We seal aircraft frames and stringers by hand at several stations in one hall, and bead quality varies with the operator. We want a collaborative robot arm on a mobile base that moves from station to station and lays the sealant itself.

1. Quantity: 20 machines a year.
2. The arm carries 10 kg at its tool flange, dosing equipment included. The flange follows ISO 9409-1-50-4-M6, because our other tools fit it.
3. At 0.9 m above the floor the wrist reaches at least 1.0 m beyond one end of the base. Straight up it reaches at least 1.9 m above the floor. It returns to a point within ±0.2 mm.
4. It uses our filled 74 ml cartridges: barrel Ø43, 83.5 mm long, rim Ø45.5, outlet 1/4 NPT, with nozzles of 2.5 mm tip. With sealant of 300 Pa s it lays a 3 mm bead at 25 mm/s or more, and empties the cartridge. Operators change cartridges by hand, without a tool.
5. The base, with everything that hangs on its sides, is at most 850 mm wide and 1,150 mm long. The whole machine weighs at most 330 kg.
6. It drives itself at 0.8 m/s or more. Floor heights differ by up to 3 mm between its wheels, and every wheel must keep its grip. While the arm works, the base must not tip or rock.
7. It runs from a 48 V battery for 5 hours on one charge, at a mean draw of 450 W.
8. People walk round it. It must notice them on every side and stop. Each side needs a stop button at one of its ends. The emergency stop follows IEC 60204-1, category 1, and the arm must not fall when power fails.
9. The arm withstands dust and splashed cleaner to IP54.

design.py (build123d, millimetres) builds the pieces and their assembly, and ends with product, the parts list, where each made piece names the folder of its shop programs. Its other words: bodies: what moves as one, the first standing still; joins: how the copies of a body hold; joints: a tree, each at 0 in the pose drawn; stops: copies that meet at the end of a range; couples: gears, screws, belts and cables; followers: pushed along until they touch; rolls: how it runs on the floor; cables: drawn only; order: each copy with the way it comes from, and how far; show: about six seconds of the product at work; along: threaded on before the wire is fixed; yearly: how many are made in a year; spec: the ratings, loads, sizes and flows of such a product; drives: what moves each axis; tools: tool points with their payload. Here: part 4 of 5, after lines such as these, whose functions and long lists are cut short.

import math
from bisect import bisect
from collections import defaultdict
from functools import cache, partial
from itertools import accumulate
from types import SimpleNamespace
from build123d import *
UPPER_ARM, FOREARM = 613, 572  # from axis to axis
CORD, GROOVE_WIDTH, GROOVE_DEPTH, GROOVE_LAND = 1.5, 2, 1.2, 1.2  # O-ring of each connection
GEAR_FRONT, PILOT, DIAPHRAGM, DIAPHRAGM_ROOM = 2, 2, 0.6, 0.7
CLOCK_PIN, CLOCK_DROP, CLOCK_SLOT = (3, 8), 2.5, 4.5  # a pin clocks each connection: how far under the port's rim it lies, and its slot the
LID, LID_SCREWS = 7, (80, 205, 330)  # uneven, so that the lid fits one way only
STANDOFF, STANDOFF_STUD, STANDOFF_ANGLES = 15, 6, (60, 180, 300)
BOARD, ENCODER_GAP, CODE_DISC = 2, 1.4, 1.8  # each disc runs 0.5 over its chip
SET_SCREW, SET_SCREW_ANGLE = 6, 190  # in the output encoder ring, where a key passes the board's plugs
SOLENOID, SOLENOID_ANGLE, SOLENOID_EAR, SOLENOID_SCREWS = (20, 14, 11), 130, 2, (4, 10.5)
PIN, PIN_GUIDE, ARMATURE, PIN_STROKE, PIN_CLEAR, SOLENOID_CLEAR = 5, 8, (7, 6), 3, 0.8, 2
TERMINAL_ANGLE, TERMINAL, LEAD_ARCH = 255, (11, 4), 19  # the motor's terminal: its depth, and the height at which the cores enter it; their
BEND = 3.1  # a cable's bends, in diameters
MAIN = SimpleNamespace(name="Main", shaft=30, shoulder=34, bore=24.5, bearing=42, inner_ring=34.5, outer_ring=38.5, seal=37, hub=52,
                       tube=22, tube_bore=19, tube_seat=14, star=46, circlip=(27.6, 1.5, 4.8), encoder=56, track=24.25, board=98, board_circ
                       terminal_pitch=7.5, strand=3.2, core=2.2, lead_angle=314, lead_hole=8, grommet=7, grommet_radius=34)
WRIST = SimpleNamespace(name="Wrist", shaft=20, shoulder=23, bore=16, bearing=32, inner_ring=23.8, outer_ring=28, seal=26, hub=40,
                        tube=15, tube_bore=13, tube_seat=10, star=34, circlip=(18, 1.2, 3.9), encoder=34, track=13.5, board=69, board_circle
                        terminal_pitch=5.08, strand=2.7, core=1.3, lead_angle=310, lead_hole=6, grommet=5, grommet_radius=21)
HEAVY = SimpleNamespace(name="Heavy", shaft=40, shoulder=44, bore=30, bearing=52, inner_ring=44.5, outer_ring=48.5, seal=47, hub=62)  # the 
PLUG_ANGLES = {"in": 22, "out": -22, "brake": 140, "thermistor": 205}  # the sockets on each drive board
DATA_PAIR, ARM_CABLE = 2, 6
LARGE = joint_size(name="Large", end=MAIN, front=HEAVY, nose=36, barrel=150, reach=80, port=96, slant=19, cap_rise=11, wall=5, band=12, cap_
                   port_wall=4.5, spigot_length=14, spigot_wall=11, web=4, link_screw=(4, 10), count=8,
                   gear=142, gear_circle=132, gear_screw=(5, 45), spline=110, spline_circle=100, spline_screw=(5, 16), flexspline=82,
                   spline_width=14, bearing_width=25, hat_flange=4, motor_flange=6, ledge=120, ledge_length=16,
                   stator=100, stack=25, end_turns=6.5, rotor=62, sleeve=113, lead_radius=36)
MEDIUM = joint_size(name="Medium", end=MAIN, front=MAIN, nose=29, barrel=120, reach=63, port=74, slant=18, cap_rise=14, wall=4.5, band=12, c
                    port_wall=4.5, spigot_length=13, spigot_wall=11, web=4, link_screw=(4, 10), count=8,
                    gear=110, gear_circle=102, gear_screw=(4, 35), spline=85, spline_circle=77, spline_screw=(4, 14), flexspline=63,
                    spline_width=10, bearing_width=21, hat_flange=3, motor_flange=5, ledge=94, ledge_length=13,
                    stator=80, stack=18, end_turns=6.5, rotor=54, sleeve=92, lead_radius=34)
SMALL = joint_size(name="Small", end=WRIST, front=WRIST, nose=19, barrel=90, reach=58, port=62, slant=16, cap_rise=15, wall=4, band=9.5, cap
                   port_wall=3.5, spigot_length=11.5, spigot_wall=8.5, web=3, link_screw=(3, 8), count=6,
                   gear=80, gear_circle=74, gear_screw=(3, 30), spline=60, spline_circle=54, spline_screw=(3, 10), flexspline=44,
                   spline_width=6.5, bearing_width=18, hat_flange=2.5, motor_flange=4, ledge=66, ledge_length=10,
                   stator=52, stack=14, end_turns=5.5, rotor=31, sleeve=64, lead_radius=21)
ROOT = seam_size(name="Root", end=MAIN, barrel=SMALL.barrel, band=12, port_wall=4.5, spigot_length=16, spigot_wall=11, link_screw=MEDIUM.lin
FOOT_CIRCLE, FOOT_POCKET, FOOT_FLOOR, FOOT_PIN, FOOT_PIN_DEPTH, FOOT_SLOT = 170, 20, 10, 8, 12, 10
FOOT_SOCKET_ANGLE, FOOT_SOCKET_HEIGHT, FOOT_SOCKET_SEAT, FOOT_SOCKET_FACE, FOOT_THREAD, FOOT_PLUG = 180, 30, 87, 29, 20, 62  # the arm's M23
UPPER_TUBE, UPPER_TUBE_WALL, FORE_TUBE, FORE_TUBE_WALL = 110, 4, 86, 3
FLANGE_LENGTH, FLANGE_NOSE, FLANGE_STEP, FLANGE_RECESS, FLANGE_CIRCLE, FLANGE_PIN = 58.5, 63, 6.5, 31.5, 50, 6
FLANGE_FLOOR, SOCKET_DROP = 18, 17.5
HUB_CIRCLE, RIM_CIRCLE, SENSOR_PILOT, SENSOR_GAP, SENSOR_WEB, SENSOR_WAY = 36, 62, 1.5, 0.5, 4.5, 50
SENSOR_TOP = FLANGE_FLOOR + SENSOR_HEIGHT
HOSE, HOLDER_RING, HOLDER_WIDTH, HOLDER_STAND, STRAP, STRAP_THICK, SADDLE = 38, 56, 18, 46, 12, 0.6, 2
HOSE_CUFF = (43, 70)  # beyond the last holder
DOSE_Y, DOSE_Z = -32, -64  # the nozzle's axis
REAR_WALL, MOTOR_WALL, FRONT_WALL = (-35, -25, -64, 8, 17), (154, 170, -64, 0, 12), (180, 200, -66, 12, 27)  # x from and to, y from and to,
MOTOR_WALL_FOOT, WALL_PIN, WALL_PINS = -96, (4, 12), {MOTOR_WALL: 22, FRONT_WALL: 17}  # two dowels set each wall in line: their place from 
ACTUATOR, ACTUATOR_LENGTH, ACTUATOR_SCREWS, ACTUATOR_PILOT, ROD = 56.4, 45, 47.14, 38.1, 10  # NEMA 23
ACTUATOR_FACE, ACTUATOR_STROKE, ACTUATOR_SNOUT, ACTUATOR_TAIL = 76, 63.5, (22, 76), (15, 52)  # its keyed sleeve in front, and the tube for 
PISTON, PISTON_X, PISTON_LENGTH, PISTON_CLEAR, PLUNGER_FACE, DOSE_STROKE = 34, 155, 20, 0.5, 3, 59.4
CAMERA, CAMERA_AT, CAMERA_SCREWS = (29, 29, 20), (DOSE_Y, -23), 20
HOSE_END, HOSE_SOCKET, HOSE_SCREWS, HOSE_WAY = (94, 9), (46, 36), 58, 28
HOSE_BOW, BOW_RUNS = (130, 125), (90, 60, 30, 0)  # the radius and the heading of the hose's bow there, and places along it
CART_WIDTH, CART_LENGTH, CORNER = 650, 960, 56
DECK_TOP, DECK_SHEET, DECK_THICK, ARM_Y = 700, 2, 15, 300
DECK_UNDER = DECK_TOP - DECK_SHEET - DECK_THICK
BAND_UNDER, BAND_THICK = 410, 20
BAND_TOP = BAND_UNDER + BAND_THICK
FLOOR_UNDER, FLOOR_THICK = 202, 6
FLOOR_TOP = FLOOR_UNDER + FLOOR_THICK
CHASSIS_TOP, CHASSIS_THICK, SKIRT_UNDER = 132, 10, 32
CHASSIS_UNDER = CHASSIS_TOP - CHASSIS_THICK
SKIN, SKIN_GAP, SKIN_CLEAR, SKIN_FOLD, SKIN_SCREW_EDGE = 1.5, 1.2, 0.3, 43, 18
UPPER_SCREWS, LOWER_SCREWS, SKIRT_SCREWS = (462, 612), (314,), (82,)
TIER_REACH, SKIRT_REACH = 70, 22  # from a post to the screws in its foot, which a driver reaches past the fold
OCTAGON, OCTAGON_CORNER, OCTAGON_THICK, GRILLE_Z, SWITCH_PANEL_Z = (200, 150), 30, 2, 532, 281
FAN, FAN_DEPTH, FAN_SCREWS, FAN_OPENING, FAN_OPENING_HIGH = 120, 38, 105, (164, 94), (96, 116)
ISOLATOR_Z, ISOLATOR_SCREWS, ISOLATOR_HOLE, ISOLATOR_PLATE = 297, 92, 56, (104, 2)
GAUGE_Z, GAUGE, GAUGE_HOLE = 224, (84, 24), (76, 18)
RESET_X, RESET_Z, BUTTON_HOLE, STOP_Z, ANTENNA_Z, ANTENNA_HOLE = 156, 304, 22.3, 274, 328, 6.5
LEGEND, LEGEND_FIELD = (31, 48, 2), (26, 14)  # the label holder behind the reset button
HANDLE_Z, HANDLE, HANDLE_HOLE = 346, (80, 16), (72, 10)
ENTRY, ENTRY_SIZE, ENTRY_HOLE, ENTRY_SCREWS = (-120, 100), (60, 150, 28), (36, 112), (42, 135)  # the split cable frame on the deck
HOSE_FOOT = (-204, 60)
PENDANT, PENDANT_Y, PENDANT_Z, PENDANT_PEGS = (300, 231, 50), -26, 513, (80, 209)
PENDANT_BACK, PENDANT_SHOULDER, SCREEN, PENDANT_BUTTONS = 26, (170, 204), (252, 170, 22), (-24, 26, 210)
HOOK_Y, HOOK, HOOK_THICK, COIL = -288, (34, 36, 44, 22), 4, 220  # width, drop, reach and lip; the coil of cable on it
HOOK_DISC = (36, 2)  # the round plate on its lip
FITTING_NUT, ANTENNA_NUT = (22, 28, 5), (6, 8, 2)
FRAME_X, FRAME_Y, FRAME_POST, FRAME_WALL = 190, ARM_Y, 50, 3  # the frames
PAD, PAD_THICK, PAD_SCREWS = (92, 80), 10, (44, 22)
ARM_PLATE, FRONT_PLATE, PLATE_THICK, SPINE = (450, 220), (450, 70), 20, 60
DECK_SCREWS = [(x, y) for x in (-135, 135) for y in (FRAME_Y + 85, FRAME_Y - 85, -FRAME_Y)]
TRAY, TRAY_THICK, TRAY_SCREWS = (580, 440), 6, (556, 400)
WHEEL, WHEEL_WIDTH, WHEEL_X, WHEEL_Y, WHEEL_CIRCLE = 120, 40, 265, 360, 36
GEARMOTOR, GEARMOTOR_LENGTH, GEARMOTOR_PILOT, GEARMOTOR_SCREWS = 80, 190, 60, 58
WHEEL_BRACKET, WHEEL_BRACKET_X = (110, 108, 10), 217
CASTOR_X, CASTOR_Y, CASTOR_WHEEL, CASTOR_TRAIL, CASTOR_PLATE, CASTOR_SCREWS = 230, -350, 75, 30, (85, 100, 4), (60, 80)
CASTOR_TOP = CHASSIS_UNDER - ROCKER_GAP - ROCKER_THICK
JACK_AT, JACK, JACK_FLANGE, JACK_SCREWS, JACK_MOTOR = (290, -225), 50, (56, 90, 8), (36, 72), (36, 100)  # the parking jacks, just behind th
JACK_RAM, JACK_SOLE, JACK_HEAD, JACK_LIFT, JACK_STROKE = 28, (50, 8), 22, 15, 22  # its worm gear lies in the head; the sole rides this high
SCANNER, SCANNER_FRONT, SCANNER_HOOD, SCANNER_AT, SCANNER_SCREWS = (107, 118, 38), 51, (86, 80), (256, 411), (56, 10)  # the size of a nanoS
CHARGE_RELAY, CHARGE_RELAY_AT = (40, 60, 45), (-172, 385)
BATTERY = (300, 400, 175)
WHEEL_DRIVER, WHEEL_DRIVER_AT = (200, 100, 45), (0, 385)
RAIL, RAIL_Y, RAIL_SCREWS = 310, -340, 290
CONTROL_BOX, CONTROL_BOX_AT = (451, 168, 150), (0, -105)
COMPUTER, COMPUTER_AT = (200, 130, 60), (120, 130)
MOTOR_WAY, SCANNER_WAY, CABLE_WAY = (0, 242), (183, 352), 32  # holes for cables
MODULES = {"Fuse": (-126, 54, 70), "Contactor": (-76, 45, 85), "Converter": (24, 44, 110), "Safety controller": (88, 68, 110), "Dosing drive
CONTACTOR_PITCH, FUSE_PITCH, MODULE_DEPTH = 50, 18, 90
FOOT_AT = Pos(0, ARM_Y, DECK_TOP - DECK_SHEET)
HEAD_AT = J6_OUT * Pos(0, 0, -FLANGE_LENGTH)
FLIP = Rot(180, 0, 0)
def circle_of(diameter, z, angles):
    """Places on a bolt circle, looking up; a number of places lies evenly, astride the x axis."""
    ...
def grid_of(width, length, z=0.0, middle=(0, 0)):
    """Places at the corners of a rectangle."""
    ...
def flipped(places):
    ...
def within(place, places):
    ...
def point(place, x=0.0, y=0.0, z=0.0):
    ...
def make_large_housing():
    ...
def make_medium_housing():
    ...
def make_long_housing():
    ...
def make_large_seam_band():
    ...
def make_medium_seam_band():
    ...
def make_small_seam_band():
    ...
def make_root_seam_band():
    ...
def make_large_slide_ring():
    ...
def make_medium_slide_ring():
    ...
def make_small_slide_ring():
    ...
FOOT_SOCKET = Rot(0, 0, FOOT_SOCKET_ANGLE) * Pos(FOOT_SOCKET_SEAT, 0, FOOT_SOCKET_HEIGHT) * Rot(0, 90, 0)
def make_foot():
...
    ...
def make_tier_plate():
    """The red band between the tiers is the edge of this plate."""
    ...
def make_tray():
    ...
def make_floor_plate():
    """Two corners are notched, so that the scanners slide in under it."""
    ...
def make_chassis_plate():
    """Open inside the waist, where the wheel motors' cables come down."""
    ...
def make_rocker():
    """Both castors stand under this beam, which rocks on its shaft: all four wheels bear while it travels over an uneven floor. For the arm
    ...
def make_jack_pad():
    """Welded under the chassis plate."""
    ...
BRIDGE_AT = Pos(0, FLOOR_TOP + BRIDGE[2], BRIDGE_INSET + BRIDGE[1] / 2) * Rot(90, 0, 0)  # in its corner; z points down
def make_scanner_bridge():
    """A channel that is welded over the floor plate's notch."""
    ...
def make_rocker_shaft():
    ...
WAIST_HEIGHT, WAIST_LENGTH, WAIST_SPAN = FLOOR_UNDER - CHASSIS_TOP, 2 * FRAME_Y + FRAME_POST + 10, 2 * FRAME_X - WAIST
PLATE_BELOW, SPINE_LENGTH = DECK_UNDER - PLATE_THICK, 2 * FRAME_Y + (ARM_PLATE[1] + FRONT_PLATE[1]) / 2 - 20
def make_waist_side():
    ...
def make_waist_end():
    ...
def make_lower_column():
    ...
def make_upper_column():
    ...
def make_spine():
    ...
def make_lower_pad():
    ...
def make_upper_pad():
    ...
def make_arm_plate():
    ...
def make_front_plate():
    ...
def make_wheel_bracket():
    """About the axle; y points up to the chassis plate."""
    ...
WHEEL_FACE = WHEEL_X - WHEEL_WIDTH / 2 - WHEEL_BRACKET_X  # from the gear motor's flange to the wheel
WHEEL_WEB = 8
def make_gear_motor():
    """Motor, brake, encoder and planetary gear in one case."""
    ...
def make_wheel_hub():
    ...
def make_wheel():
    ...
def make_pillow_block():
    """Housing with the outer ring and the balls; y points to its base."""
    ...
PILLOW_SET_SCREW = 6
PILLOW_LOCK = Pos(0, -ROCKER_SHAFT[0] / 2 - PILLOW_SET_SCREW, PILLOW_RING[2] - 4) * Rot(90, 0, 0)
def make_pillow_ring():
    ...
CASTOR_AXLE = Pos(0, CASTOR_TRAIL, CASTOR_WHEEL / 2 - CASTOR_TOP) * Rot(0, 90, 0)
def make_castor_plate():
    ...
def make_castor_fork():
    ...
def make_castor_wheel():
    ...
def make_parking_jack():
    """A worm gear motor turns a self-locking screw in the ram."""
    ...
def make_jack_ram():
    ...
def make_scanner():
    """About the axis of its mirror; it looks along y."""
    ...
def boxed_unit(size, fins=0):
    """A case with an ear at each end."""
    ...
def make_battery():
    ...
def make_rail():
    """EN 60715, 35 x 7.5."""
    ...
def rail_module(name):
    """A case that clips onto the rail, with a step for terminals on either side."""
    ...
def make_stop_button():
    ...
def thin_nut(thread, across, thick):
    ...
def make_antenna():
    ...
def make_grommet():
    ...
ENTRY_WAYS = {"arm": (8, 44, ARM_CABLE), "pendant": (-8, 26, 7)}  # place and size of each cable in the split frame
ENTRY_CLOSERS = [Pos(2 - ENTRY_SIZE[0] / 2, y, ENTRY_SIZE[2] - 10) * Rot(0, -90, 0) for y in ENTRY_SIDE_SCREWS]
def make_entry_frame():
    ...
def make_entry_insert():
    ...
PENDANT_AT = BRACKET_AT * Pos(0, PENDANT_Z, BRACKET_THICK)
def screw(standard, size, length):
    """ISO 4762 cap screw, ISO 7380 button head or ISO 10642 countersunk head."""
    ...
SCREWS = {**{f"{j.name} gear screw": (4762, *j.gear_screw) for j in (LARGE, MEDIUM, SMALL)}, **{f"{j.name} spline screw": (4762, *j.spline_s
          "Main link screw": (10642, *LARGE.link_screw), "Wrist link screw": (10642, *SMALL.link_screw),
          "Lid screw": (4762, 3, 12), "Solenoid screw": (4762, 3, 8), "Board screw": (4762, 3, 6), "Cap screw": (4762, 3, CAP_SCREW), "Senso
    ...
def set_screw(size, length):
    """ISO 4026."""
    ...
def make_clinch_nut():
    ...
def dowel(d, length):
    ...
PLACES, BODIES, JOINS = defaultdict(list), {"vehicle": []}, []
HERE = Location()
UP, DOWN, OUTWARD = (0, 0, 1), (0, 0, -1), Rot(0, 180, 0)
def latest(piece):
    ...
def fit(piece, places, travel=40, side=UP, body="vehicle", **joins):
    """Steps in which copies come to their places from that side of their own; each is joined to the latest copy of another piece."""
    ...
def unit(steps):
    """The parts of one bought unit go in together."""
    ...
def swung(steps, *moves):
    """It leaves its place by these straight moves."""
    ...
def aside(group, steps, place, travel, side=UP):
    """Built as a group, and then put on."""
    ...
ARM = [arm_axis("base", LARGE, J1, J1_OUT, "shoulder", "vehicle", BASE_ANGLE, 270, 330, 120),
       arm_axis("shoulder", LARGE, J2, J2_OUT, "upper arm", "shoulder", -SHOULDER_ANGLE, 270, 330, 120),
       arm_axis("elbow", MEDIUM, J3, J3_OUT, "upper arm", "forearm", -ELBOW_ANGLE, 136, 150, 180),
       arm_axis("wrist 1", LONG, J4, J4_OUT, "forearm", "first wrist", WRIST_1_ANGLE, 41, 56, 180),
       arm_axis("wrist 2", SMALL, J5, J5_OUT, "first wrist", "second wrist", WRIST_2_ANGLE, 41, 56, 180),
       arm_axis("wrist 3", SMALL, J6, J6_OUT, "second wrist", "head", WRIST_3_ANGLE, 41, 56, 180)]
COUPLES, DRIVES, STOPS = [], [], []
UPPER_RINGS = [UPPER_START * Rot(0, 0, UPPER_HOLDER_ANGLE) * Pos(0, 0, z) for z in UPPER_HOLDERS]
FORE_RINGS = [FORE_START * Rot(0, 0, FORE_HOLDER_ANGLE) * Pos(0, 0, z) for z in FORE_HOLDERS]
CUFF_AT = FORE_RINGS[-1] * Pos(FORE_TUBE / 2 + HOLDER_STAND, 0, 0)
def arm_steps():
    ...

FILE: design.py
def head_steps():
    at, dose, lens, body = HEAD_AT, HEAD_AT * DOSE_AT, HEAD_AT * CAMERA_PLACE * Pos(0, 0, CAMERA[2]), "head"
    carrier = [*fit("Motor wall", at, body=body),
               *fit("Retainer nut", dose, 30, DOWN, body, press="Motor wall"),
               *fit("Actuator spacer", dose, 20, DOWN, body),
               *unit(fit("Dosing actuator", dose, 100, DOWN, body) + fit("Actuator rod", dose, body="piston")),
               *fit("Actuator screw", within(at, MOTOR_SCREWS), 110, body=body),
               *fit("Piston", dose * Pos(0, 0, PISTON_X), 20, body="piston")]
    front = [*fit("Front wall", at, body=body),
             *fit("Camera", at * CAMERA_PLACE, 30, body=body),
             *fit("Camera screw", within(at, CAMERA_FIXINGS), body=body)]
    charge = [*fit("Retainer", dose, body=body),
              *unit(fit("Cartridge", dose, 100, DOWN, body) + fit("Plunger", dose, body="plunger")),
              *unit(fit("Nozzle", dose, 20, body=body) + fit("Nozzle tip", dose, body=body))]
    steps = [*fit("Head plate", at, body=body),
             *fit("Tool pin", at * TOOL_PIN * Pos(0, 0, -8), 20, body=body, press="Head plate"),
             *fit("Wall pin", [at * pin for wall in WALL_PINS for pin in wall_pins(wall, PLATE_UNDER - WALL_PIN[1] / 2)], 20, DOWN, body, press="Head plate"),
             *aside("dosing unit", carrier, at, 30, DOWN),
             *aside("nose", front, at, 30, DOWN),
             *fit("Rear wall", at, 30, DOWN, body),
             *fit("Wall screw", within(at, PLATE_SCREWS), body=body),
             *fit("Hose socket", at * HOSE_END_AT, 20, body=body),
             *fit("Hose socket screw", within(at * HOSE_END_AT, grid_of(HOSE_SCREWS, 0, 4)), 50, body=body),
             *aside("hood", fit("Head shell", at, body=body) + fit("Side window", at, 20, (0, -1, 0), body, glue="Head shell"), at, 150),
             *fit("Hood screw", within(at, REAR_SCREWS), 60, body=body),
             *fit("Hood screw", within(at, NOSE_SCREWS), body=body),
             *unit(fit("Lens", lens, 30, body=body) + fit("Lens glass", lens, body=body)),
             *aside("charge", charge, dose, 90)]
    return [*aside("head", steps, at, 20, DOWN),
            *fit("Tool screw", within(at * Pos(0, 0, PLATE_UNDER), flipped(TOOL_SCREWS)), 130, body=body),
            *fit("Head belly", at, 30, DOWN, body),
            *fit("Belly screw", within(at, BELLY_SCREWS), body=body),
            *fit("Hose sleeve", at * HOSE_END_AT, 30, body=body, glue="Hose socket")]


SIDES, ENDS = [LEFT, RIGHT], [FRONT, REAR]
WHEELS, CASTORS, JACKS = ("left wheel", "right wheel"), ("left castor", "right castor"), ("left jack", "right jack")
GEARMOTOR_PLACES = [axis * Pos(0, 0, WHEEL_BRACKET_X) for axis in WHEEL_AXES]
MODULE_PLACES = {name: Pos(x, RAIL_Y, FLOOR_TOP) for name, (x, _, _) in MODULES.items()}
ENTRY_AT = Pos(*ENTRY, DECK_TOP)


def in_wall(wall, x, z, proud=0.0):
    return wall * Pos(x, z, -proud) * OUTWARD


def fitting_steps(piece, place, nut="Fitting nut", proud=0.0):
    return fit(piece, place * Pos(0, 0, proud), 60) + fit(nut, place * Pos(0, 0, -SKIN) * FLIP, 50)


def corner_steps(corner, tier, skin, post_at, side, fittings=lambda: []):
    """A corner skin is spot-welded to its post, which is screwed to the plate."""
    post = f"{tier} post"
    steps = fit(post, corner * post_at) + fit("Clinch nut", within(corner * post_at, post_nuts(tier)), 8, press=post) + fit(skin, corner, 20, DOWN, weld=post) + fittings()
    return aside(latest(post).lower(), steps, corner, 30, side) + fit("Post screw", within(corner * post_at, post_feet(SKIRT_REACH if tier == "Skirt" else TIER_REACH)), 280)


def rocker_steps():
    steps = fit("Rocker", Pos(0, CASTOR_Y, CASTOR_TOP), body="rocker") + fit("Rocker shaft", ROCKER_AT, 20, (0, -1, 0), "rocker", weld="Rocker")
    for at in PILLOW_PLACES:
        steps += unit(fit("Pillow block", at) + fit("Pillow block ring", at, body="rocker")) + fit("Pillow set screw", at * PILLOW_LOCK, 12, body="rocker")
    for at, castor in zip(CASTOR_PLACES, CASTORS):
        steps += unit(fit("Castor plate", at, 30, DOWN, "rocker") + fit("Castor fork", at, body=castor) + fit("Castor wheel", at * CASTOR_AXLE, body=castor + " wheel"))
    return steps + fit("Castor screw", CASTOR_FIXINGS, 30, body="rocker")


def chassis_steps():
    weldment = [*fit("Chassis plate", Pos(0, 0, CHASSIS_UNDER))]
    waist = CHASSIS_TOP + WAIST_HEIGHT / 2
    tubes = fit("Waist side", [Pos(side * FRAME_X, WAIST_LENGTH / 2, waist) * Rot(90, 0, 0) for side in (-1, 1)], 20, (0, 1, 0), weld="Chassis plate")
    tubes += fit("Waist end", [Pos(-WAIST_SPAN / 2, side * FRAME_Y, waist) * Rot(90, 90, 0) for side in (-1, 1)], 90, (0, 1, 0), weld="Chassis plate")
    weldment += tubes + fit("Floor plate", Pos(0, 0, FLOOR_UNDER), 20)
    JOINS.extend([name, latest("Floor plate"), "weld"] for step in tubes for name in step["put"])
    for pad in PAD_PLACES:
        weldment += fit("Lower column", pad * Pos(0, 0, FLOOR_TOP), 20, weld="Floor plate") + fit("Lower pad", pad * Pos(0, 0, BAND_UNDER - PAD_THICK), 20, weld="Lower column")
    steps = weldment + [step for at, turn in zip(GEARMOTOR_PLACES, (-90, 90)) for step in fit("Wheel bracket", at * Rot(0, 0, turn), 20, (0, -1, 0), weld="Chassis plate")]
    steps += fit("Jack pad", JACK_PLACES, 20, DOWN, weld="Chassis plate") + fit("Scanner bridge", [corner * BRIDGE_AT for corner in ANTENNA_CORNERS], 20, DOWN, weld="Floor plate")
    steps += fit("Laser scanner", SCANNER_PLACES, 150, (0, 1, 0)) + fit("Scanner screw", SCANNER_FIXINGS, 30)
    for at, jack in zip(JACK_PLACES, JACKS):
        steps += unit(fit("Parking jack", at, 30, DOWN) + fit("Jack ram", at, body=jack)) + fit("Jack screw", within(at, flipped(grid_of(*JACK_SCREWS, -JACK_FLANGE[2]))), 100)
        DRIVES.append({"joint": jack, "by": [latest("Parking jack"), latest("Jack ram")], "rated": 500, "peak": 800, "speed": 8})
        STOPS.extend({"joint": jack, "at": stroke, "between": [latest("Jack ram"), latest("Parking jack")]} for stroke in (0, JACK_STROKE))
    for at, wheel, side in zip(GEARMOTOR_PLACES, WHEELS, (-1, 1)):
        steps += swung(unit(fit("Wheel motor", at) + fit("Wheel hub", at, body=wheel)), (-side * (WHEEL_FACE + 8), 0, 0), (0, 0, -WHEEL))
        steps += fit("Wheel motor screw", within(at, grid_of(GEARMOTOR_SCREWS, GEARMOTOR_SCREWS, WHEEL_BRACKET[2])))
        steps += fit("Wheel", at, 30, body=wheel) + fit("Wheel screw", within(at, circle_of(WHEEL_CIRCLE, WHEEL_FACE + WHEEL_WEB, 4)), 60, body=wheel)
        DRIVES.append({"joint": wheel, "by": [latest("Wheel motor"), latest("Wheel hub")], "rated": 20, "peak": 50, "speed": 955, "brake": True})
    steps += aside("rocker", rocker_steps(), HERE, 30, DOWN) + fit("Pillow screw", PILLOW_FIXINGS, 30)
    for corner in CORNERS:
        steps += corner_steps(corner, "Skirt", "Corner skirt", SKIRT_POST_AT, (0, -1, 0))
    for piece, walls, width in (("Side skirt", SIDES, SIDE_WIDTH), ("End skirt", ENDS, END_WIDTH)):
        steps += fit(piece, walls, 20, DOWN) + fit("Skirt screw", [screw for wall in walls for screw in within(wall, panel_screws(width, SKIRT_SCREWS))], 20)
    return steps

def lower_tier_steps():
    floor = Pos(0, 0, FLOOR_TOP)
    steps = fit("Grommet", on_plate(SCANNER_WAYS + [Pos(*MOTOR_WAY)], FLOOR_UNDER), 220, snap="Floor plate")
    steps += fit("Battery", floor, 220) + fit("Wheel driver", floor * Pos(*WHEEL_DRIVER_AT), 220) + fit("Rail", floor * Pos(0, RAIL_Y), 220) + fit("Unit screw", within(floor, FLOOR_FIXINGS), 220)
    for name, place in [*MODULE_PLACES.items(), ("Contactor", MODULE_PLACES["Contactor"] * Pos(CONTACTOR_PITCH, 0))]:
        steps += fit(name, place, 220, snap="Rail")
    for corner in STOP_CORNERS:
        steps += corner_steps(corner, "Lower", "Stop corner", LOWER_POST_AT, (0, 1, 0),
                              lambda: fit("Trim screw", within(corner, STOP_FIXINGS), 20) + fitting_steps("Stop button", in_wall(corner, 0, STOP_Z)))
    for corner in ANTENNA_CORNERS:
        steps += corner_steps(corner, "Scanner", "Antenna corner", SCANNER_POST_AT, (0, 1, 0), lambda: fitting_steps("Antenna", in_wall(corner, 0, ANTENNA_Z), "Antenna nut"))
    return steps


def upper_tier_steps():
    tray = Pos(0, 0, BAND_TOP + TRAY_THICK)
    steps = [*fit("Tier plate", Pos(0, 0, BAND_UNDER), 20),
             *fit("Tray", Pos(0, 0, BAND_TOP), 20), *fit("Tray screw", within(tray, grid_of(*TRAY_SCREWS)), 20),
             *fit("Control box", tray * Pos(*CONTROL_BOX_AT), 20), *fit("Computer", tray * Pos(*COMPUTER_AT), 20), *fit("Unit screw", within(tray, TRAY_FIXINGS), 20)]
    frame = fit("Spine", Pos(0, FRAME_Y + ARM_PLATE[1] / 2 - 10, PLATE_BELOW - SPINE / 2) * Rot(90, 0, 0))
    frame += fit("Arm plate", Pos(0, FRAME_Y, PLATE_BELOW), 20, weld="Spine") + fit("Front plate", Pos(0, -FRAME_Y, PLATE_BELOW), 20, weld="Spine")
    for pad in PAD_PLACES:
        frame += fit("Upper column", pad * Pos(0, 0, BAND_TOP + PAD_THICK), 20, DOWN, weld="Arm plate" if pad.position.Y > 0 else "Front plate")
        frame += fit("Upper pad", pad * Pos(0, 0, BAND_TOP), 20, DOWN, weld="Upper column")
    steps += aside("upper frame", frame, HERE, 180) + fit("Frame bolt", within(Pos(0, 0, BAND_TOP), FRAME_BOLTS), 260)
    for corner in CORNERS:
        steps += corner_steps(corner, "Upper", "Upper corner", UPPER_POST_AT, (0, 1, 0))
    deck = fit("Deck", Pos(0, 0, DECK_UNDER)) + fit("Deck socket", HOSE_FOOT_AT, 20, DOWN) + fit("Hose socket screw", within(HOSE_FOOT_AT, flipped(grid_of(HOSE_SCREWS, 0, -4))), 50)
    entry = fit("Entry frame", ENTRY_AT) + fit("Entry insert", ENTRY_AT, 30)
    return [*steps, *aside("deck", deck, HERE, 50),
            *fit("Deck screw", [Pos(x, y, PLATE_BELOW) * FLIP for x, y in DECK_SCREWS]),
            *fit("Deck sheet", Pos(0, 0, DECK_TOP - DECK_SHEET), 20, glue="Deck"),
            *unit(entry), *fit("Entry screw", within(Pos(0, 0, DECK_TOP + 8), ENTRY_FIXINGS)), *fit("Trim screw", within(ENTRY_AT, ENTRY_CLOSERS), 20)]


def panel_steps():
    screws = lambda wall, width, heights: fit("Upper panel screw" if heights is UPPER_SCREWS else "Lower panel screw", within(wall, panel_screws(width, heights)), 20)
    facing = lambda wall, places: within(wall * Pos(0, 0, -OCTAGON_THICK), flipped(places))
    steps = []
    for wall in SIDES:
        steps += aside(f"lower side {SIDES.index(wall) + 1}", fit("Lower side panel", wall) + fit("Handle", in_wall(wall, 0, HANDLE_Z), 30, snap="Lower side panel"), wall, 60, DOWN)
        steps += screws(wall, SIDE_WIDTH, LOWER_SCREWS) + fit("Upper side panel", wall, 60, DOWN) + screws(wall, SIDE_WIDTH, UPPER_SCREWS)
    front = [*fit("Lower front panel", FRONT),
             *unit(fit("Isolator", in_wall(FRONT, 0, ISOLATOR_Z), 60, DOWN) + fit("Isolator knob", in_wall(FRONT, 0, ISOLATOR_Z), body="isolator knob")),
             *fit("Switch panel", FRONT * Pos(0, 0, -OCTAGON_THICK), 60, DOWN), *fit("Isolator plate", in_wall(FRONT, 0, ISOLATOR_Z, OCTAGON_THICK), 60),
             *fit("Isolator screw", facing(FRONT * Pos(0, 0, -ISOLATOR_PLATE[1]), ISOLATOR_FIXINGS), 20),
             *fit("Battery gauge", in_wall(FRONT, 0, GAUGE_Z, OCTAGON_THICK), snap="Lower front panel"),
             *fit("Legend holder", in_wall(FRONT, -RESET_X, RESET_Z), 20), *fitting_steps("Reset button", in_wall(FRONT, -RESET_X, RESET_Z), proud=LEGEND[2])]
    rear = fit("Lower rear panel", REAR) + fitting_steps("Charging socket", in_wall(REAR, -RESET_X, RESET_Z))
    for wall, name, lower in ((FRONT, "front", front), (REAR, "rear", rear)):
        upper = [*fit("Upper end panel", wall), *fit("Filter fan", wall * Pos(0, GRILLE_Z, SKIN), 20),
                 *fit("Grille", wall * Pos(0, 0, -OCTAGON_THICK), 20, DOWN), *fit("Octagon screw", facing(wall, FAN_FIXINGS), 20)]
        steps += aside("lower " + name, lower, wall, 60, DOWN) + screws(wall, END_WIDTH, LOWER_SCREWS) + aside("upper " + name, upper, wall, 60, DOWN) + screws(wall, END_WIDTH, UPPER_SCREWS)
    return steps


def pendant_steps():
    stop_x, power_x, height = PENDANT_BUTTONS
    pendant = [step for piece in ("Pendant back", "Pendant bezel", "Pendant screen") for step in fit(piece, PENDANT_AT)]
    pendant += [step for piece in ("Pendant stop collar", "Pendant stop button") for step in fit(piece, PENDANT_AT * Pos(stop_x, height, PENDANT[2]))]
    pendant += fit("Pendant power button", PENDANT_AT * Pos(power_x, height, PENDANT[2]))
    steps = [*fit("Pendant bracket", BRACKET_AT, 20), *fit("Bracket screw", within(BRACKET_AT, BRACKET_FIXINGS), 20),
             *fit("Cable hook", HOOK_AT, 20), *fit("Octagon screw", within(HOOK_AT, HOOK_FIXINGS), 60),
             *fit("Hook disc", HOOK_AT * HOOK_TIP, 20), *fit("Hook screw", HOOK_AT * HOOK_TIP * Pos(0, 0, HOOK_DISC[1]), 20),
             *swung(unit(pendant), (0, 0, 30), (-40, 0, 0))]
    JOINS.append([latest("Pendant back"), latest("Pendant bracket"), "rests"])
    return steps


ORDER = chassis_steps() + lower_tier_steps() + upper_tier_steps() + arm_steps() + head_steps() + panel_steps() + pendant_steps()

# ================================================================ cables


def stations(legs):
    """Each leg is a body, a frame, and points in that frame."""
    return [(body, (frame * Pos(*p)).position) for body, frame, *points in legs for p in points]


def station(body, at, direction):
    return [body, [round(v, 2) for v in at], [round(v, 4) for v in direction.normalized()]]


def laid(d, colour, *legs):
    """A cable that runs straight, and turns each corner on about three diameters."""
    bodies, points = zip(*stations(legs))
    runs = [b - a for a, b in zip(points, points[1:])]
    cuts = [0, *(BEND * d * math.tan(math.radians(a.get_angle(b)) / 2) for a, b in zip(runs, runs[1:])), 0]
    shares = [min(1, 0.98 * run.length / (cuts[k] + cuts[k + 1] + 0.01)) for k, run in enumerate(runs)]
    through = [station(bodies[0], points[0], runs[0])]
    for k in range(1, len(runs)):
        cut = cuts[k] * min(shares[k - 1], shares[k])
        through += [station(bodies[k], points[k] + run.normalized() * cut * sign, run) for sign, run in ((-1, runs[k - 1]), (1, runs[k]))[:1 + (cut > 0.1)]]
    return {"d": d, "finish": colour + " rubber", "through": through + [station(bodies[-1], points[-1], runs[-1])]}


def hung(d, colour, *legs):
    """A cable that sweeps through its points; where two lie close together, they give its direction."""
    bodies, points = zip(*stations(legs))
    pulls = [(b - a) / (b - a).length ** 2 for a, b in zip(points, points[1:])]
    return {"d": d, "finish": colour + " rubber", "through": [station(body, at, sum(pulls[max(k - 1, 0):k + 1], Vector())) for k, (body, at) in enumerate(zip(bodies, points))]}


def polar(radius, angle, z):
    return (radius * math.cos(math.radians(angle)), radius * math.sin(math.radians(angle)), z)


def beside(p, heading, shift):
    """A point moved to the left of a level heading."""
    return tuple(a + b for a, b in zip(p, polar(shift, heading + 90, 0)))


def from_socket(j, socket, top):
    return [polar(j.end.plug_radius, PLUG_ANGLES[socket], z) for z in (j.board_z + BOARD, top)]


def arch_top(j, d):
    """A strand begins to bend only above its plug."""
    return j.board_z + BOARD + j.end.plug_height + BEND * d


def toward_output(a, socket, d, shift):
    """From a plug on the board, over the encoder and down the cable tube."""
    j, top = a.size, arch_top(a.size, d)
    return (a.housing, a.at, *(beside(p, PLUG_ANGLES[socket], shift) for p in (*from_socket(j, socket, top), (0, 0, top))))


def toward_port(a, socket, d, shift):
    """From a plug on the board, down where the housing opens into its side port, and out there."""
    j, top = a.size, arch_top(a.size, d)
    radius, plug = max(j.end.board, j.sleeve) / 2 + j.end.strand / 2 + 2, from_socket(j, socket, top)
    heading = math.degrees(math.atan2(-plug[0][1], radius - plug[0][0]))
    return (a.housing, a.at, *(beside(p, heading, shift) for p in (*plug, (radius, 0, top))), (radius, shift, j.reach))


def back(leg):
    return (*leg[:2], *leg[:1:-1])


def harness(e, start, end):
    """48 V, 0 V and the data pair lie side by side through their bends. Each end gives its leg for a strand's size and shift; the far one is taken that way round in which they don't cross."""
    spread = lambda leg: stations([leg(e.strand, 1)])[-1][1] - stations([leg(e.strand, 0)])[-1][1]
    side = math.copysign(1, spread(start).dot(spread(end)))
    strands = ((e.strand, "red", e.strand), (e.strand, "blue", 0), (DATA_PAIR, "grey", -e.strand))
    return [laid(d, colour, start(d, shift), back(end(d, side * shift))) for d, colour, shift in strands]


def motor_cores(a):
    """Straight up through the lid's bush and the board's grommet, in an arch over the board, and from outside into the terminal."""
    j, e = a.size, a.size.end
    over, mouth, cores = j.board_z + BOARD, e.phase_radius + TERMINAL[0] / 2, []
    for k in (-1, 0, 1):
        bundled = lambda radius, z: beside(polar(radius, e.lead_angle, z), e.lead_angle + 120 * k + 170, e.core / math.sqrt(3))
        at_pin = lambda radius, z: beside(polar(radius, TERMINAL_ANGLE, over + z), TERMINAL_ANGLE, k * e.terminal_pitch)
        rise = [bundled(j.lead_radius, z) for z in (j.stack_end + j.end_turns, j.lid_end + 3)] + [bundled(e.grommet_radius, z) for z in (j.board_z - 3, over + LEAD_ARCH)]
        outside = mouth + BEND * e.core + 0.5
        cores.append(laid(e.core, "orange", (a.housing, a.at, *rise, at_pin(outside, LEAD_ARCH), at_pin(outside, TERMINAL[1]), at_pin(mouth, TERMINAL[1]))))
    return cores


def arm_cables():
    base, shoulder, elbow, first, second, third = ARM
    box_face, sensor, socket = CONTROL_BOX_AT[1] + CONTROL_BOX[1] / 2, SENSOR_TOP - SENSOR_GAP, FLANGE_LENGTH - SOCKET_DROP
    x, y = (a + b for a, b in zip(ENTRY, ENTRY_WAYS["arm"]))
    from_foot = lambda d, shift: ("vehicle", FOOT_AT * FOOT_SOCKET, (0, shift, -10), (0, shift, -FOOT_SOCKET_SEAT))
    from_sensor = lambda d, shift: ("head", HEAD_AT, (0, shift, sensor))
    down_forearm = lambda d, shift: (*toward_port(first, "in", d, shift), (FOREARM, shift, first.size.reach))
    cables = [laid(ARM_CABLE, "black", ("vehicle", HERE, (x, box_face, 540), (x, y, 540), (x, y, DECK_TOP + 65), (x - 75, ARM_Y - 70, DECK_TOP + 40)),
                   ("vehicle", FOOT_AT * FOOT_SOCKET, (0, 0, FOOT_PLUG + 45), (0, 0, FOOT_PLUG))),
              *harness(MAIN, from_foot, partial(toward_output, base, "in")),
              *harness(MAIN, partial(toward_port, base, "out"), partial(toward_output, shoulder, "in")),
              *harness(MAIN, partial(toward_port, shoulder, "out"), partial(toward_port, elbow, "in")),
              *harness(WRIST, partial(toward_output, elbow, "out"), down_forearm),
              *harness(WRIST, partial(toward_output, first, "out"), partial(toward_port, second, "in")),
              *harness(WRIST, partial(toward_output, second, "out"), partial(toward_port, third, "in")),
              *harness(WRIST, partial(toward_output, third, "out"), from_sensor),
              laid(2.5, "grey", ("head", HEAD_AT, (10, 0, sensor), (10, 0, socket), (SMALL.barrel / 2 - 8, 0, socket)))]
    for a in ARM:
        j, e = a.size, a.size.end
        under, over, coil, edge = j.lid_end + STANDOFF / 2, j.board_z + BOARD, j.lid_end + SOLENOID[2], e.board / 2 + 2
        from_stator = [polar(j.lead_radius + e.lead_hole / 2 - 1.5, e.lead_angle, z) for z in (j.stack_end + j.end_turns, under)]
        round_board = [polar(e.board / 2 - 1, e.lead_angle + (PLUG_ANGLES["thermistor"] - e.lead_angle) * k / 5, under) for k in range(5)] + [polar(edge, PLUG_ANGLES["thermistor"], z) for z in (under, over + 12)]
        cables += [*motor_cores(a),
                   laid(1.2, "white", (a.housing, a.at, *from_stator, *round_board, *from_socket(j, "thermistor", over + 12)[::-1])),
                   laid(1.2, "blue", (a.housing, a.at, polar(e.star / 2 + SOLENOID_CLEAR + SOLENOID[0] - 3, SOLENOID_ANGLE, coil - 1), polar(edge, SOLENOID_ANGLE, coil + 3),
                                      polar(edge, SOLENOID_ANGLE, over + 12), *from_socket(j, "brake", over + 12)[::-1]))]
    return cables


def through_holder(body, place, tube):
    return (body, place, *((tube / 2 + HOLDER_STAND, 0, side * HOLDER_WIDTH / 2) for side in (-1, 1)))


def outer_cables():
    hose = hung(HOSE, "black", ("vehicle", Pos(*HOSE_FOOT, DECK_TOP), (0, 0, 6 - HOSE_SOCKET[1]), (0, 0, 5)),
                ("vehicle", HERE, (-250, 105, 795), (-340, 225, 790), (-372, 360, 750), (-270, 430, 735), (-160, 320, 780), (-85, 170, 880)),
                *(through_holder("upper arm", place, UPPER_TUBE) for place in UPPER_RINGS),
                ("upper arm", HERE, (-175, 125, 1470)), ("forearm", HERE, (-205, 255, 1545), (-100, 320, 1550)),
                *(through_holder("forearm", place, FORE_TUBE) for place in FORE_RINGS),
                ("forearm", CUFF_AT, *((0, 0, HOSE_CUFF[1] + more) for more in (0, HOLDER_WIDTH / 2))), ("forearm", HERE, (410, 500, 1838)), ("head", HERE, (500, 490, 1842), (580, 435, 1845)),
                ("head", HEAD_AT * HOSE_END_AT, *(point(hose_bow(run)) for run in BOW_RUNS), (0, 0, HOSE_SOCKET[1] - 5), (0, 0, 6)))
    wall, hook = -CART_WIDTH / 2, DECK_TOP - DECK_SHEET - HOOK[1] + HOOK_THICK + 4
    coil = [(wall - 8 - 0.9 * (24 - k), HOOK_Y + (COIL / 2 - 3 * (k // 8)) * math.cos(math.radians(45 * k + 180)),
             hook - COIL / 2 + (COIL / 2 - 2 * (k // 8) * (k % 8 > 4)) * math.sin(math.radians(45 * k))) for k in range(1, 25)]
    x, y = (a + b for a, b in zip(ENTRY, ENTRY_WAYS["pendant"]))
    box_face = CONTROL_BOX_AT[1] + CONTROL_BOX[1] / 2
    pendant = hung(ENTRY_WAYS["pendant"][2], "black", ("vehicle", PENDANT_AT, (0, -35, PENDANT_BACK - 7), (0, -45, PENDANT_BACK - 7)),
                   ("vehicle", HERE, (-350, -42, 385), (-352, -95, 328), (-355, -180, 328), (-358, -285, 425), (-358, HOOK_Y - COIL / 2, hook - COIL / 2), *coil,
                    (-345, -330, 680), (-340, -235, 745), (-290, -60, 785), (-200, 95, 808), (x, y, DECK_TOP + 40), (x, y, DECK_TOP + 30), (x, y, 620), (x, y, 610), (x - 15, 40, 520),
                    (x - 20, box_face + 10, 515), (x - 20, box_face, 515)))
    return [hose, pendant]


def head_cables():
    (x, y), lane, camera, motor = HOSE_END, FRONT_WALL[3] + 5, FRONT_WALL[1] + CAMERA[2] / 2, ACTUATOR_FACE - ACTUATOR_LENGTH / 2
    return [laid(4, "orange", ("head", HEAD_AT, (x, y, 6), (x - 5, y, -14), (x - 5, y + 6, DOSE_Z), (motor, y + 6, DOSE_Z), (motor, DOSE_Y + ACTUATOR / 2, DOSE_Z))),
            laid(3, "green", ("head", HEAD_AT, (x, y, 6), (x + 5, y, -14), (x + 10, lane, -34), (camera, lane, -34), (camera, 0, CAMERA_AT[1]), (camera, CAMERA_AT[0] + CAMERA[1] / 2, CAMERA_AT[1])))]


def terminal(name, side, shift=0.0):
    """On the front (-1) or the rear (1) step of a module."""
    x, _, height = MODULES[name]
    return (x + shift, RAIL_Y + side * (MODULE_DEPTH / 2 - 9), FLOOR_TOP + height - 22)


def above(p, z):
    return (*p[:2], z)

def vehicle_cables():
    wire = lambda d, colour, *points: laid(d, colour, ("vehicle", HERE, *points))
    link = lambda d, colour, start, z, end: wire(d, colour, start, above(start, z), above(end, z), end)
    pole_y, pole_z = 30 - BATTERY[1] / 2, FLOOR_TOP + BATTERY[2] + 4
    box_front, box_rear = (CONTROL_BOX_AT[1] + side * CONTROL_BOX[1] / 2 for side in (-1, 1))
    computer_front, computer_rear = (COMPUTER_AT[1] + side * COMPUTER[1] / 2 for side in (-1, 1))
    driver_front, driver_top, switch = WHEEL_DRIVER_AT[1] - WHEEL_DRIVER[1] / 2, FLOOR_TOP + WHEEL_DRIVER[2], 45 - CART_LENGTH / 2
    main_fuse, converter_fuse, charge_fuse = ([terminal("Fuse", side, k * FUSE_PITCH) for side in (-1, 1)] for k in (1, 0, -1))  # front and rear terminal of each
    first, second = terminal("Contactor", 1, 6), CONTACTOR_PITCH
    safety = lambda side, k: terminal("Safety controller", side, 7 * k)
    supply = lambda k: terminal("Converter", -1, 7 * k)
    dosing, dosing_feed = lambda side, shift: terminal("Dosing driver", side, shift), terminal("Contactor", 1, second + 12)
    into_hose = lambda shift: [(HOSE_FOOT[0], HOSE_FOOT[1] + shift, z) for z in (610, DECK_TOP - HOSE_SOCKET[1] + 6)]
    behind = lambda wall, x, z, depth: tuple(point(wall, x, z, depth))
    charger = lambda x, z, depth: behind(REAR, x - RESET_X, RESET_Z + z, depth)
    relay = lambda x, y: (CHARGE_RELAY_AT[0] + x, CHARGE_RELAY_AT[1] + y, FLOOR_TOP + CHARGE_RELAY[2])
    to_box = lambda d, colour, start, z, x, height: wire(d, colour, start, above(start, z), (x, -236, z), (x, -236, height), (x, box_front, height))
    to_computer = lambda x, *points: [*points, (x, 236, 395), (x, 236, 465), (x, computer_rear, 465)]
    along = lambda start, z, x: [start, above(start, z), (start[0], -245, z), (x, -245, z), (x, 235, z)]
    cables = [
        wire(6, "red", (-39, pole_y, pole_z), (-70, pole_y, pole_z + 4), (main_fuse[1][0], pole_y, pole_z + 4), above(main_fuse[1], pole_z + 4), main_fuse[1]),
        wire(6, "red", main_fuse[0], above(main_fuse[0], 305), (-70, -412, 305), (-20, -412, 282), (-20, switch, 282)),
        wire(6, "red", (-20, switch, 310), (-20, -400, 310), (first[0], -400, pole_z), above(first, pole_z), first),
        link(6, "red", terminal("Contactor", -1, 6), 300, terminal("Contactor", -1, second)),
        to_box(6, "red", terminal("Contactor", 1, second - 6), 345, -40, 480),
        wire(6, "blue", (30, pole_y - 9, pole_z), (30, -236, pole_z), (30, -236, 480), (30, box_front, 480)),
        wire(5, "red", *along(terminal("Contactor", 1, second + 6), 325, -230), (-60, 262, 325), (-60, 295, 230), (-60, driver_front, 230)),
        wire(5, "blue", (39, pole_y, pole_z), (60, pole_y, pole_z + 4), (60, 280, pole_z + 4), (60, 280, 230), (60, driver_front, 230)),
        link(3, "red", terminal("Contactor", 1, -8), 310, converter_fuse[1]),
        link(3, "red", converter_fuse[0], 362, terminal("Converter", 1, -12)),
        link(3, "red", terminal("Fuse", -1, FUSE_PITCH - 6), 290, charge_fuse[0]),
        wire(3, "blue", terminal("Converter", 1, 0), above(terminal("Converter", 1, 0), 395), (24, pole_y - 20, 402), (30, pole_y, pole_z + 4)),
        wire(3, "red", charger(-4, 0, 42), charger(-4, 0, 75), relay(10, 20)),
        wire(3, "red", relay(10, -20), above(relay(10, -20), 285), (charge_fuse[1][0], 350, 398), above(charge_fuse[1], 398), charge_fuse[1]),
        wire(2, "grey", charger(-4, -5, 42), charger(-4, -5, 60), above(relay(-10, 20), 280), relay(-10, 20)),
        wire(3, "yellow", *along(safety(1, 3), 388, 232), (232, 410, 388), (-120, 410, 388), charger(0, 5, 70), charger(0, 5, 42)),
        link(3, "yellow", safety(-1, 4), 325, dosing(-1, -2)),
        wire(3, "blue", charger(4, 0, 42), charger(4, 0, 90), (-85, 370, 404), (30, pole_y + 60, 404), (30, pole_y + 30, pole_z), (30, pole_y + 9, pole_z)),
        wire(3, "grey", behind(FRONT, -20, GAUGE_Z, 22), behind(FRONT, -20, GAUGE_Z, 60), (158, -410, 235), (158, -240, 235), (100, -240, 235), (100, -BATTERY[1] / 2, 235)),
        link(3, "grey", supply(2), 320, safety(-1, -4)),
        link(2, "grey", safety(1, -4), 335, terminal("Contactor", 1, second + 18)),
        link(2, "grey", safety(-1, -3), 340, terminal("Contactor", -1, -12)),
        to_box(4, "yellow", safety(1, -2), 350, 74, 480),
        wire(4, "yellow", *along(safety(1, 0), 335, 225), (30, 262, 335), (30, 300, 240), (30, driver_front, 240)),
        wire(4, "yellow", safety(-1, 0), above(safety(-1, 0), 330), (RESET_X, -400, RESET_Z), behind(FRONT, -RESET_X, RESET_Z, 42)),
        wire(4, "yellow", safety(-1, 2), above(safety(-1, 2), 320), behind(STOP_CORNERS[0], 0, STOP_Z, 80), behind(STOP_CORNERS[0], 0, STOP_Z, 42)),
        wire(4, "yellow", *along(safety(1, 2), 372, -270), behind(STOP_CORNERS[1], 0, STOP_Z, 80), behind(STOP_CORNERS[1], 0, STOP_Z, 42)),
        wire(4, "grey", *to_computer(200, *along(terminal("Converter", 1, 12), 360, 200)[:-1], (200, 180, 360))),
        wire(4, "violet", *to_computer(100, (90, driver_front, 230), (90, 290, 230), (90, 290, 340))),
        wire(4, "green", (60, computer_front, 465), (60, box_rear, 465)),
        to_box(3, "grey", terminal("Converter", 1, 6), 355, 50, 480),
        wire(3, "grey", *along(terminal("Converter", 1, -6), 315, -215), (-30, 255, 315), (-30, 300, 240), (-30, driver_front, 240)),
        wire(3, "red", dosing_feed, above(dosing_feed, 304), (dosing_feed[0] + 15, -280, 304), (dosing(1, -8)[0] - 15, -280, 304), above(dosing(1, -8), 310), dosing(1, -8)),
        wire(3, "blue", dosing(1, 0), above(dosing(1, 0), 400), (50, pole_y - 15, 400), (36, pole_y - 7, pole_z)),
        wire(4, "violet", *to_computer(185, *along(dosing(1, 8), 345, 240)[:-1], (240, 180, 345))),
        wire(4, "green", *to_computer(120, *along(safety(1, -1), 380, 182)[:-1], (182, 205, 380))),
        wire(4, "orange", *along(dosing(-1, 4), 362, -245)[:-1], (-245, 130, 362), (-190, 130, 410), (-190, 130, 560), *into_hose(6)),
        wire(4, "green", (40, computer_front, 470), (40, 20, 470), (HOSE_FOOT[0], 20, 570), *into_hose(-6))]
    (front_x, front_y, _), (rear_x, rear_y, _) = (hole.position for hole in SCANNER_WAYS)
    to_scanner = lambda scanner, end: [above(end, CHASSIS_TOP + 18), point(scanner, point(scanner.inverse(), *end)[0], SCANNER_FRONT - SCANNER[1], 18)]
    stop_routes = [safety(-1, -2), above(safety(-1, -2), 355), (front_x, front_y, 355)], [*along(safety(1, 4), 320, 260), (260, rear_y, 320), (rear_x, rear_y, 290)]
    data_routes = (to_computer(135, (front_x - 7, front_y, 335), (-255, front_y, 335), (-255, 226, 335), (135, 226, 335))[::-1],
                   to_computer(110, (rear_x - 7, rear_y, 300), (110, 350, 300), (110, 260, 340))[::-1])
    for scanner, stop, data in zip(SCANNER_PLACES, stop_routes, data_routes):
        cables += [wire(5, "yellow", *stop, *to_scanner(scanner, stop[-1])), wire(5, "green", *data, *to_scanner(scanner, data[-1]))]
    for side, at in zip((-1, 1), GEARMOTOR_PLACES):
        x = side * (WHEEL_BRACKET_X - GEARMOTOR_LENGTH + 18)
        cables.append(wire(8, "orange", (side * 6, driver_front, 240), (side * 6, MOTOR_WAY[1], 240), (side * 6, MOTOR_WAY[1], WHEEL / 2), (x, 290, WHEEL / 2), (x, WHEEL_Y - GEARMOTOR / 2 + 5, WHEEL / 2)))
    for side, at, socket in zip((-1, 1), JACK_PLACES, (-3, 1)):
        end, x, y = point(at, -JACK / 2 - JACK_MOTOR[1], 0, -JACK_HEAD), side * 2.5, MOTOR_WAY[1] - 8
        cables.append(wire(4, "yellow", *along(safety(1, socket), 328, side * 176)[:-1], (side * 176, y - 14, 328), (x, y - 14, 290), (x, y, 250), (x, y, end[2]), (x, *end[1:]), end))
    front, rear = (behind(wall, side * 50, GRILLE_Z - 52, SKIN + FAN_DEPTH) for wall, side in ((FRONT, -1), (REAR, 1)))
    cables += [wire(3, "grey", supply(0), above(supply(0), 400), (24, -385, front[2]), (50, -415, front[2]), front),
               wire(3, "grey", (50, computer_rear, rear[2]), rear)]
    near, far = ([behind(corner, 0, ANTENNA_Z, depth) for depth in (12, 50)] for corner in ANTENNA_CORNERS)
    return cables + [wire(3, "black", *to_computer(150, *near, (-250, -240, 392), (-250, 216, 392), (120, 216, 392))), wire(3, "black", *to_computer(170, *far, (170, 400, 380), (150, 270, 380)))]


# ================================================================ the assembly


def copies(name, piece):
    return [place * piece for place in PLACES[name]]


def screws(name):
    return copies(name, screw(*SCREWS[name]))


if __name__ == "__main__":
    assembly = Compound(children=[
        *copies("Chassis plate", make_chassis_plate()),  # Chassis plate
        *copies("Waist side", make_waist_side()),  # Waist side
        *copies("Waist end", make_waist_end()),  # Waist end
        *copies("Floor plate", make_floor_plate()),  # Floor plate
        *copies("Lower column", make_lower_column()),  # Lower column
        *copies("Lower pad", make_lower_pad()),  # Lower pad
        *copies("Wheel bracket", make_wheel_bracket()),  # Wheel bracket
        *copies("Wheel motor", make_gear_motor()),  # Wheel motor
        *copies("Wheel hub", make_wheel_hub()),  # Wheel hub
        *screws("Wheel motor screw"),  # Wheel motor screw
        *copies("Wheel", make_wheel()),  # Wheel
        *screws("Wheel screw"),  # Wheel screw
        *copies("Rocker", make_rocker()),  # Rocker
        *copies("Rocker shaft", make_rocker_shaft()),  # Rocker shaft
        *copies("Pillow block", make_pillow_block()),  # Pillow block
        *copies("Pillow block ring", make_pillow_ring()),  # Pillow block ring
        *copies("Pillow set screw", set_screw(6, PILLOW_SET_SCREW)),  # Pillow set screw
        *screws("Pillow screw"),  # Pillow screw
        *copies("Castor plate", make_castor_plate()),  # Castor plate
        *copies("Castor fork", make_castor_fork()),  # Castor fork
        *copies("Castor wheel", make_castor_wheel()),  # Castor wheel
        *screws("Castor screw"),  # Castor screw
        *copies("Jack pad", make_jack_pad()),  # Jack pad
        *copies("Parking jack", make_parking_jack()),  # Parking jack
        *copies("Jack ram", make_jack_ram()),  # Jack ram
        *screws("Jack screw"),  # Jack screw
        *copies("Scanner bridge", make_scanner_bridge()),  # Scanner bridge
        *copies("Scanner post", make_scanner_post()),  # Scanner post
        *copies("Laser scanner", make_scanner()),  # Laser scanner
        *screws("Scanner screw"),  # Scanner screw
        *copies("Skirt post", make_skirt_post()),  # Skirt post
        *copies("Clinch nut", make_clinch_nut()),  # Clinch nut
        *copies("Corner skirt", make_corner_skirt()),  # Corner skirt
        *screws("Post screw"),  # Post screw
        *copies("Side skirt", make_side_skirt()),  # Side skirt
        *screws("Skirt screw"),  # Skirt screw
        *copies("End skirt", make_end_skirt()),  # End skirt
        *copies("Grommet", make_grommet()),  # Grommet
        *copies("Battery", make_battery()),  # Battery
        *copies("Wheel driver", boxed_unit(WHEEL_DRIVER, fins=12)),  # Wheel driver
        *copies("Charge relay", boxed_unit(CHARGE_RELAY)),  # Charge relay
        *copies("Rail", make_rail()),  # Rail
        *screws("Unit screw"),  # Unit screw
        *copies("Fuse", rail_module("Fuse")),  # Fuse
        *copies("Contactor", rail_module("Contactor")),  # Contactor
        *copies("Converter", rail_module("Converter")),  # Converter
        *copies("Safety controller", rail_module("Safety controller")),  # Safety controller
        *copies("Dosing driver", rail_module("Dosing driver")),  # Dosing driver
        *copies("Lower post", make_lower_post()),  # Lower post
        *copies("Stop corner", make_stop_corner()),  # Stop corner
        *screws("Trim screw"),  # Trim screw
        *copies("Stop button", make_stop_button()),  # Stop button
        *copies("Fitting nut", thin_nut(*FITTING_NUT)),  # Fitting nut
        *copies("Antenna corner", make_antenna_corner()),  # Antenna corner
        *copies("Antenna", make_antenna()),  # Antenna
        *copies("Antenna nut", thin_nut(*ANTENNA_NUT)),  # Antenna nut
        *copies("Tier plate", make_tier_plate()),  # Tier plate
        *copies("Tray", make_tray()),  # Tray
        *screws("Tray screw"),  # Tray screw
        *copies("Control box", boxed_unit(CONTROL_BOX)),  # Control box
        *copies("Computer", boxed_unit(COMPUTER, fins=14)),  # Computer
        *copies("Spine", make_spine()),  # Spine
        *copies("Arm plate", make_arm_plate()),  # Arm plate
        *copies("Front plate", make_front_plate()),  # Front plate
        *copies("Upper column", make_upper_column()),  # Upper column
        *copies("Upper pad", make_upper_pad()),  # Upper pad
        *screws("Frame bolt"),  # Frame bolt
        *copies("Upper post", make_upper_post()),  # Upper post
        *copies("Upper corner", make_upper_corner()),  # Upper corner
        *copies("Deck", make_deck()),  # Deck
        *copies("Deck socket", make_deck_socket()),  # Deck socket
        *copies("Hose socket", make_hose_socket()),  # Hose socket
        *copies("Hose sleeve", make_hose_sleeve()),  # Hose sleeve
        *copies("Hose cuff", make_hose_cuff()),  # Hose cuff
        *screws("Hose socket screw"),  # Hose socket screw
        *copies("Entry frame", make_entry_frame()),  # Entry frame
        *copies("Entry insert", make_entry_insert()),  # Entry insert
        *screws("Deck screw"),  # Deck screw
        *copies("Deck sheet", make_deck_sheet()),  # Deck sheet
        *screws("Entry screw"),  # Entry screw
        *copies("Foot pin", dowel(FOOT_PIN, 20)),  # Foot pin
        *copies("Foot", make_foot()),  # Foot
        *copies("Foot socket", make_foot_socket()),  # Foot socket
        *copies("Foot plug", make_foot_plug()),  # Foot plug
        *screws("Foot bolt"),  # Foot bolt
        *copies("Large motor housing", make_large_motor_housing()),  # Large motor housing
        *copies("Clock pin", dowel(*CLOCK_PIN)),  # Clock pin
        *copies("Heavy shaft seal", shaft_seal(HEAVY.shaft, HEAVY.seal)),  # Heavy shaft seal
        *copies("Heavy bearing outer ring", bearing_outer(HEAVY)),  # Heavy bearing outer ring
        *copies("Heavy bearing inner ring", bearing_inner(HEAVY)),  # Heavy bearing inner ring
        *copies("Main shaft seal", shaft_seal(MAIN.shaft, MAIN.seal)),  # Main shaft seal
        *copies("Main bearing outer ring", bearing_outer(MAIN)),  # Main bearing outer ring
        *copies("Main bearing inner ring", bearing_inner(MAIN)),  # Main bearing inner ring
        *copies("Large stator", stator(LARGE)),  # Large stator
        *copies("Large rotor shaft", make_large_rotor_shaft()),  # Large rotor shaft
        *copies("Large rotor", rotor(LARGE)),  # Large rotor
        *copies("Main bearing shim", bearing_shim(MAIN)),  # Main bearing shim
        *copies("Main lead bush", cable_bush(MAIN.lead_hole, LID + PILOT)),  # Main lead bush
        *copies("Main circlip", circlip(MAIN)),  # Main circlip
        *copies("Large motor lid", make_large_motor_lid()),  # Large motor lid
        *screws("Lid screw"),  # Lid screw
        *copies("Large tolerance ring", tolerance_ring(MAIN)),  # Large tolerance ring
        *copies("Main brake star", make_main_brake_star()),  # Main brake star
        *copies("Main motor encoder ring", motor_encoder_ring(MAIN)),  # Main motor encoder ring
        *copies("Main lead grommet", lead_grommet(MAIN)),  # Main lead grommet
        *copies("Large flexspline", flexspline(LARGE)),  # Large flexspline
        *copies("Large roller outer ring", roller_outer_ring(LARGE)),  # Large roller outer ring
        *copies("Large wave generator", wave_generator(LARGE)),  # Large wave generator
        *copies("Large roller inner ring", roller_inner_ring(LARGE)),  # Large roller inner ring
        *copies("Large circular spline", circular_spline(LARGE)),  # Large circular spline
        *copies("Large output flange", make_large_output_flange()),  # Large output flange
        *copies("Large cable tube", make_large_cable_tube()),  # Large cable tube
        *copies("Large nose seal", shaft_seal(LARGE.nose_track, LARGE.nose_seal)),  # Large nose seal
        *copies("Main cable bush", cable_bush(MAIN.tube_bore)),  # Main cable bush
        *copies("Large slide ring", make_large_slide_ring()),  # Large slide ring
        *copies("Large O-ring", o_ring(LARGE.spigot - 2 * GROOVE_DEPTH)),  # Large O-ring
        *copies("Large housing", make_large_housing()),  # Large housing
        *screws("Large gear screw"),  # Large gear screw
        *screws("Large spline screw"),  # Large spline screw
        *copies("Brake solenoid", make_solenoid()),  # Brake solenoid
        *copies("Brake pin", make_brake_pin()),  # Brake pin
        *screws("Solenoid screw"),  # Solenoid screw
        *copies("Standoff", make_standoff()),  # Standoff
        *copies("Main drive board", make_main_drive_board()),  # Main drive board
        *screws("Board screw"),  # Board screw
        *copies("Main output encoder ring", output_encoder_ring(MAIN)),  # Main output encoder ring
        *copies("Set screw", set_screw(3, SET_SCREW)),  # Set screw
        *screws("Main link screw"),  # Main link screw
        *copies("Large seam band", make_large_seam_band()),  # Large seam band
        *copies("Upper tube", make_upper_tube()),  # Upper tube
        *copies("Shoulder flare", make_shoulder_flare()),  # Shoulder flare
        *copies("Elbow collar", make_elbow_collar()),  # Elbow collar
        *copies("Medium O-ring", o_ring(MEDIUM.spigot - 2 * GROOVE_DEPTH)),  # Medium O-ring
        *copies("Medium motor housing", make_medium_motor_housing()),  # Medium motor housing
        *copies("Medium stator", stator(MEDIUM)),  # Medium stator
        *copies("Medium rotor shaft", make_medium_rotor_shaft()),  # Medium rotor shaft
        *copies("Medium rotor", rotor(MEDIUM)),  # Medium rotor
        *copies("Medium motor lid", make_medium_motor_lid()),  # Medium motor lid
        *copies("Medium tolerance ring", tolerance_ring(MAIN)),  # Medium tolerance ring
        *copies("Medium flexspline", flexspline(MEDIUM)),  # Medium flexspline
        *copies("Medium roller outer ring", roller_outer_ring(MEDIUM)),  # Medium roller outer ring
        *copies("Medium wave generator", wave_generator(MEDIUM)),  # Medium wave generator
        *copies("Medium roller inner ring", roller_inner_ring(MEDIUM)),  # Medium roller inner ring
        *copies("Medium circular spline", circular_spline(MEDIUM)),  # Medium circular spline
        *copies("Medium output flange", make_medium_output_flange()),  # Medium output flange
        *copies("Medium cable tube", make_medium_cable_tube()),  # Medium cable tube
        *copies("Medium nose seal", shaft_seal(MEDIUM.nose_track, MEDIUM.nose_seal)),  # Medium nose seal
        *copies("Medium slide ring", make_medium_slide_ring()),  # Medium slide ring
        *copies("Medium housing", make_medium_housing()),  # Medium housing
        *screws("Medium gear screw"),  # Medium gear screw
        *screws("Medium spline screw"),  # Medium spline screw
        *copies("Medium seam band", make_medium_seam_band()),  # Medium seam band
        *copies("Elbow bend", make_elbow_bend()),  # Elbow bend
        *copies("Forearm tube", make_forearm_tube()),  # Forearm tube
        *copies("Root collar", make_root_collar()),  # Root collar
        *copies("Root O-ring", o_ring(ROOT.spigot - 2 * GROOVE_DEPTH)),  # Root O-ring
        *copies("Root seam band", make_root_seam_band()),  # Root seam band
        *copies("Forearm collar", make_forearm_collar()),  # Forearm collar
        *copies("Small O-ring", o_ring(SMALL.spigot - 2 * GROOVE_DEPTH)),  # Small O-ring
        *screws("Wrist link screw"),  # Wrist link screw
        *copies("Small seam band", make_small_seam_band()),  # Small seam band
        *copies("Small motor housing", make_small_motor_housing()),  # Small motor housing
        *copies("Wrist shaft seal", shaft_seal(WRIST.shaft, WRIST.seal)),  # Wrist shaft seal
        *copies("Wrist bearing outer ring", bearing_outer(WRIST)),  # Wrist bearing outer ring
        *copies("Wrist bearing inner ring", bearing_inner(WRIST)),  # Wrist bearing inner ring
        *copies("Small stator", stator(SMALL)),  # Small stator
        *copies("Small rotor shaft", make_small_rotor_shaft()),  # Small rotor shaft
        *copies("Small rotor", rotor(SMALL)),  # Small rotor
        *copies("Wrist bearing shim", bearing_shim(WRIST)),  # Wrist bearing shim
        *copies("Wrist lead bush", cable_bush(WRIST.lead_hole, LID + PILOT)),  # Wrist lead bush
        *copies("Wrist circlip", circlip(WRIST)),  # Wrist circlip
        *copies("Small motor lid", make_small_motor_lid()),  # Small motor lid
        *copies("Small tolerance ring", tolerance_ring(WRIST)),  # Small tolerance ring
        *copies("Wrist brake star", make_wrist_brake_star()),  # Wrist brake star
        *copies("Wrist motor encoder ring", motor_encoder_ring(WRIST)),  # Wrist motor encoder ring
        *copies("Wrist lead grommet", lead_grommet(WRIST)),  # Wrist lead grommet
        *copies("Small flexspline", flexspline(SMALL)),  # Small flexspline
        *copies("Small roller outer ring", roller_outer_ring(SMALL)),  # Small roller outer ring
        *copies("Small wave generator", wave_generator(SMALL)),  # Small wave generator
        *copies("Small roller inner ring", roller_inner_ring(SMALL)),  # Small roller inner ring
        *copies("Small circular spline", circular_spline(SMALL)),  # Small circular spline
        *copies("Small output flange", make_small_output_flange()),  # Small output flange
        *copies("Small cable tube", make_small_cable_tube()),  # Small cable tube
        *copies("Small nose seal", shaft_seal(SMALL.nose_track, SMALL.nose_seal)),  # Small nose seal
        *copies("Wrist cable bush", cable_bush(WRIST.tube_bore)),  # Wrist cable bush
        *copies("Small slide ring", make_small_slide_ring()),  # Small slide ring
        *copies("Long housing", make_long_housing()),  # Long housing
        *screws("Small gear screw"),  # Small gear screw
        *screws("Small spline screw"),  # Small spline screw
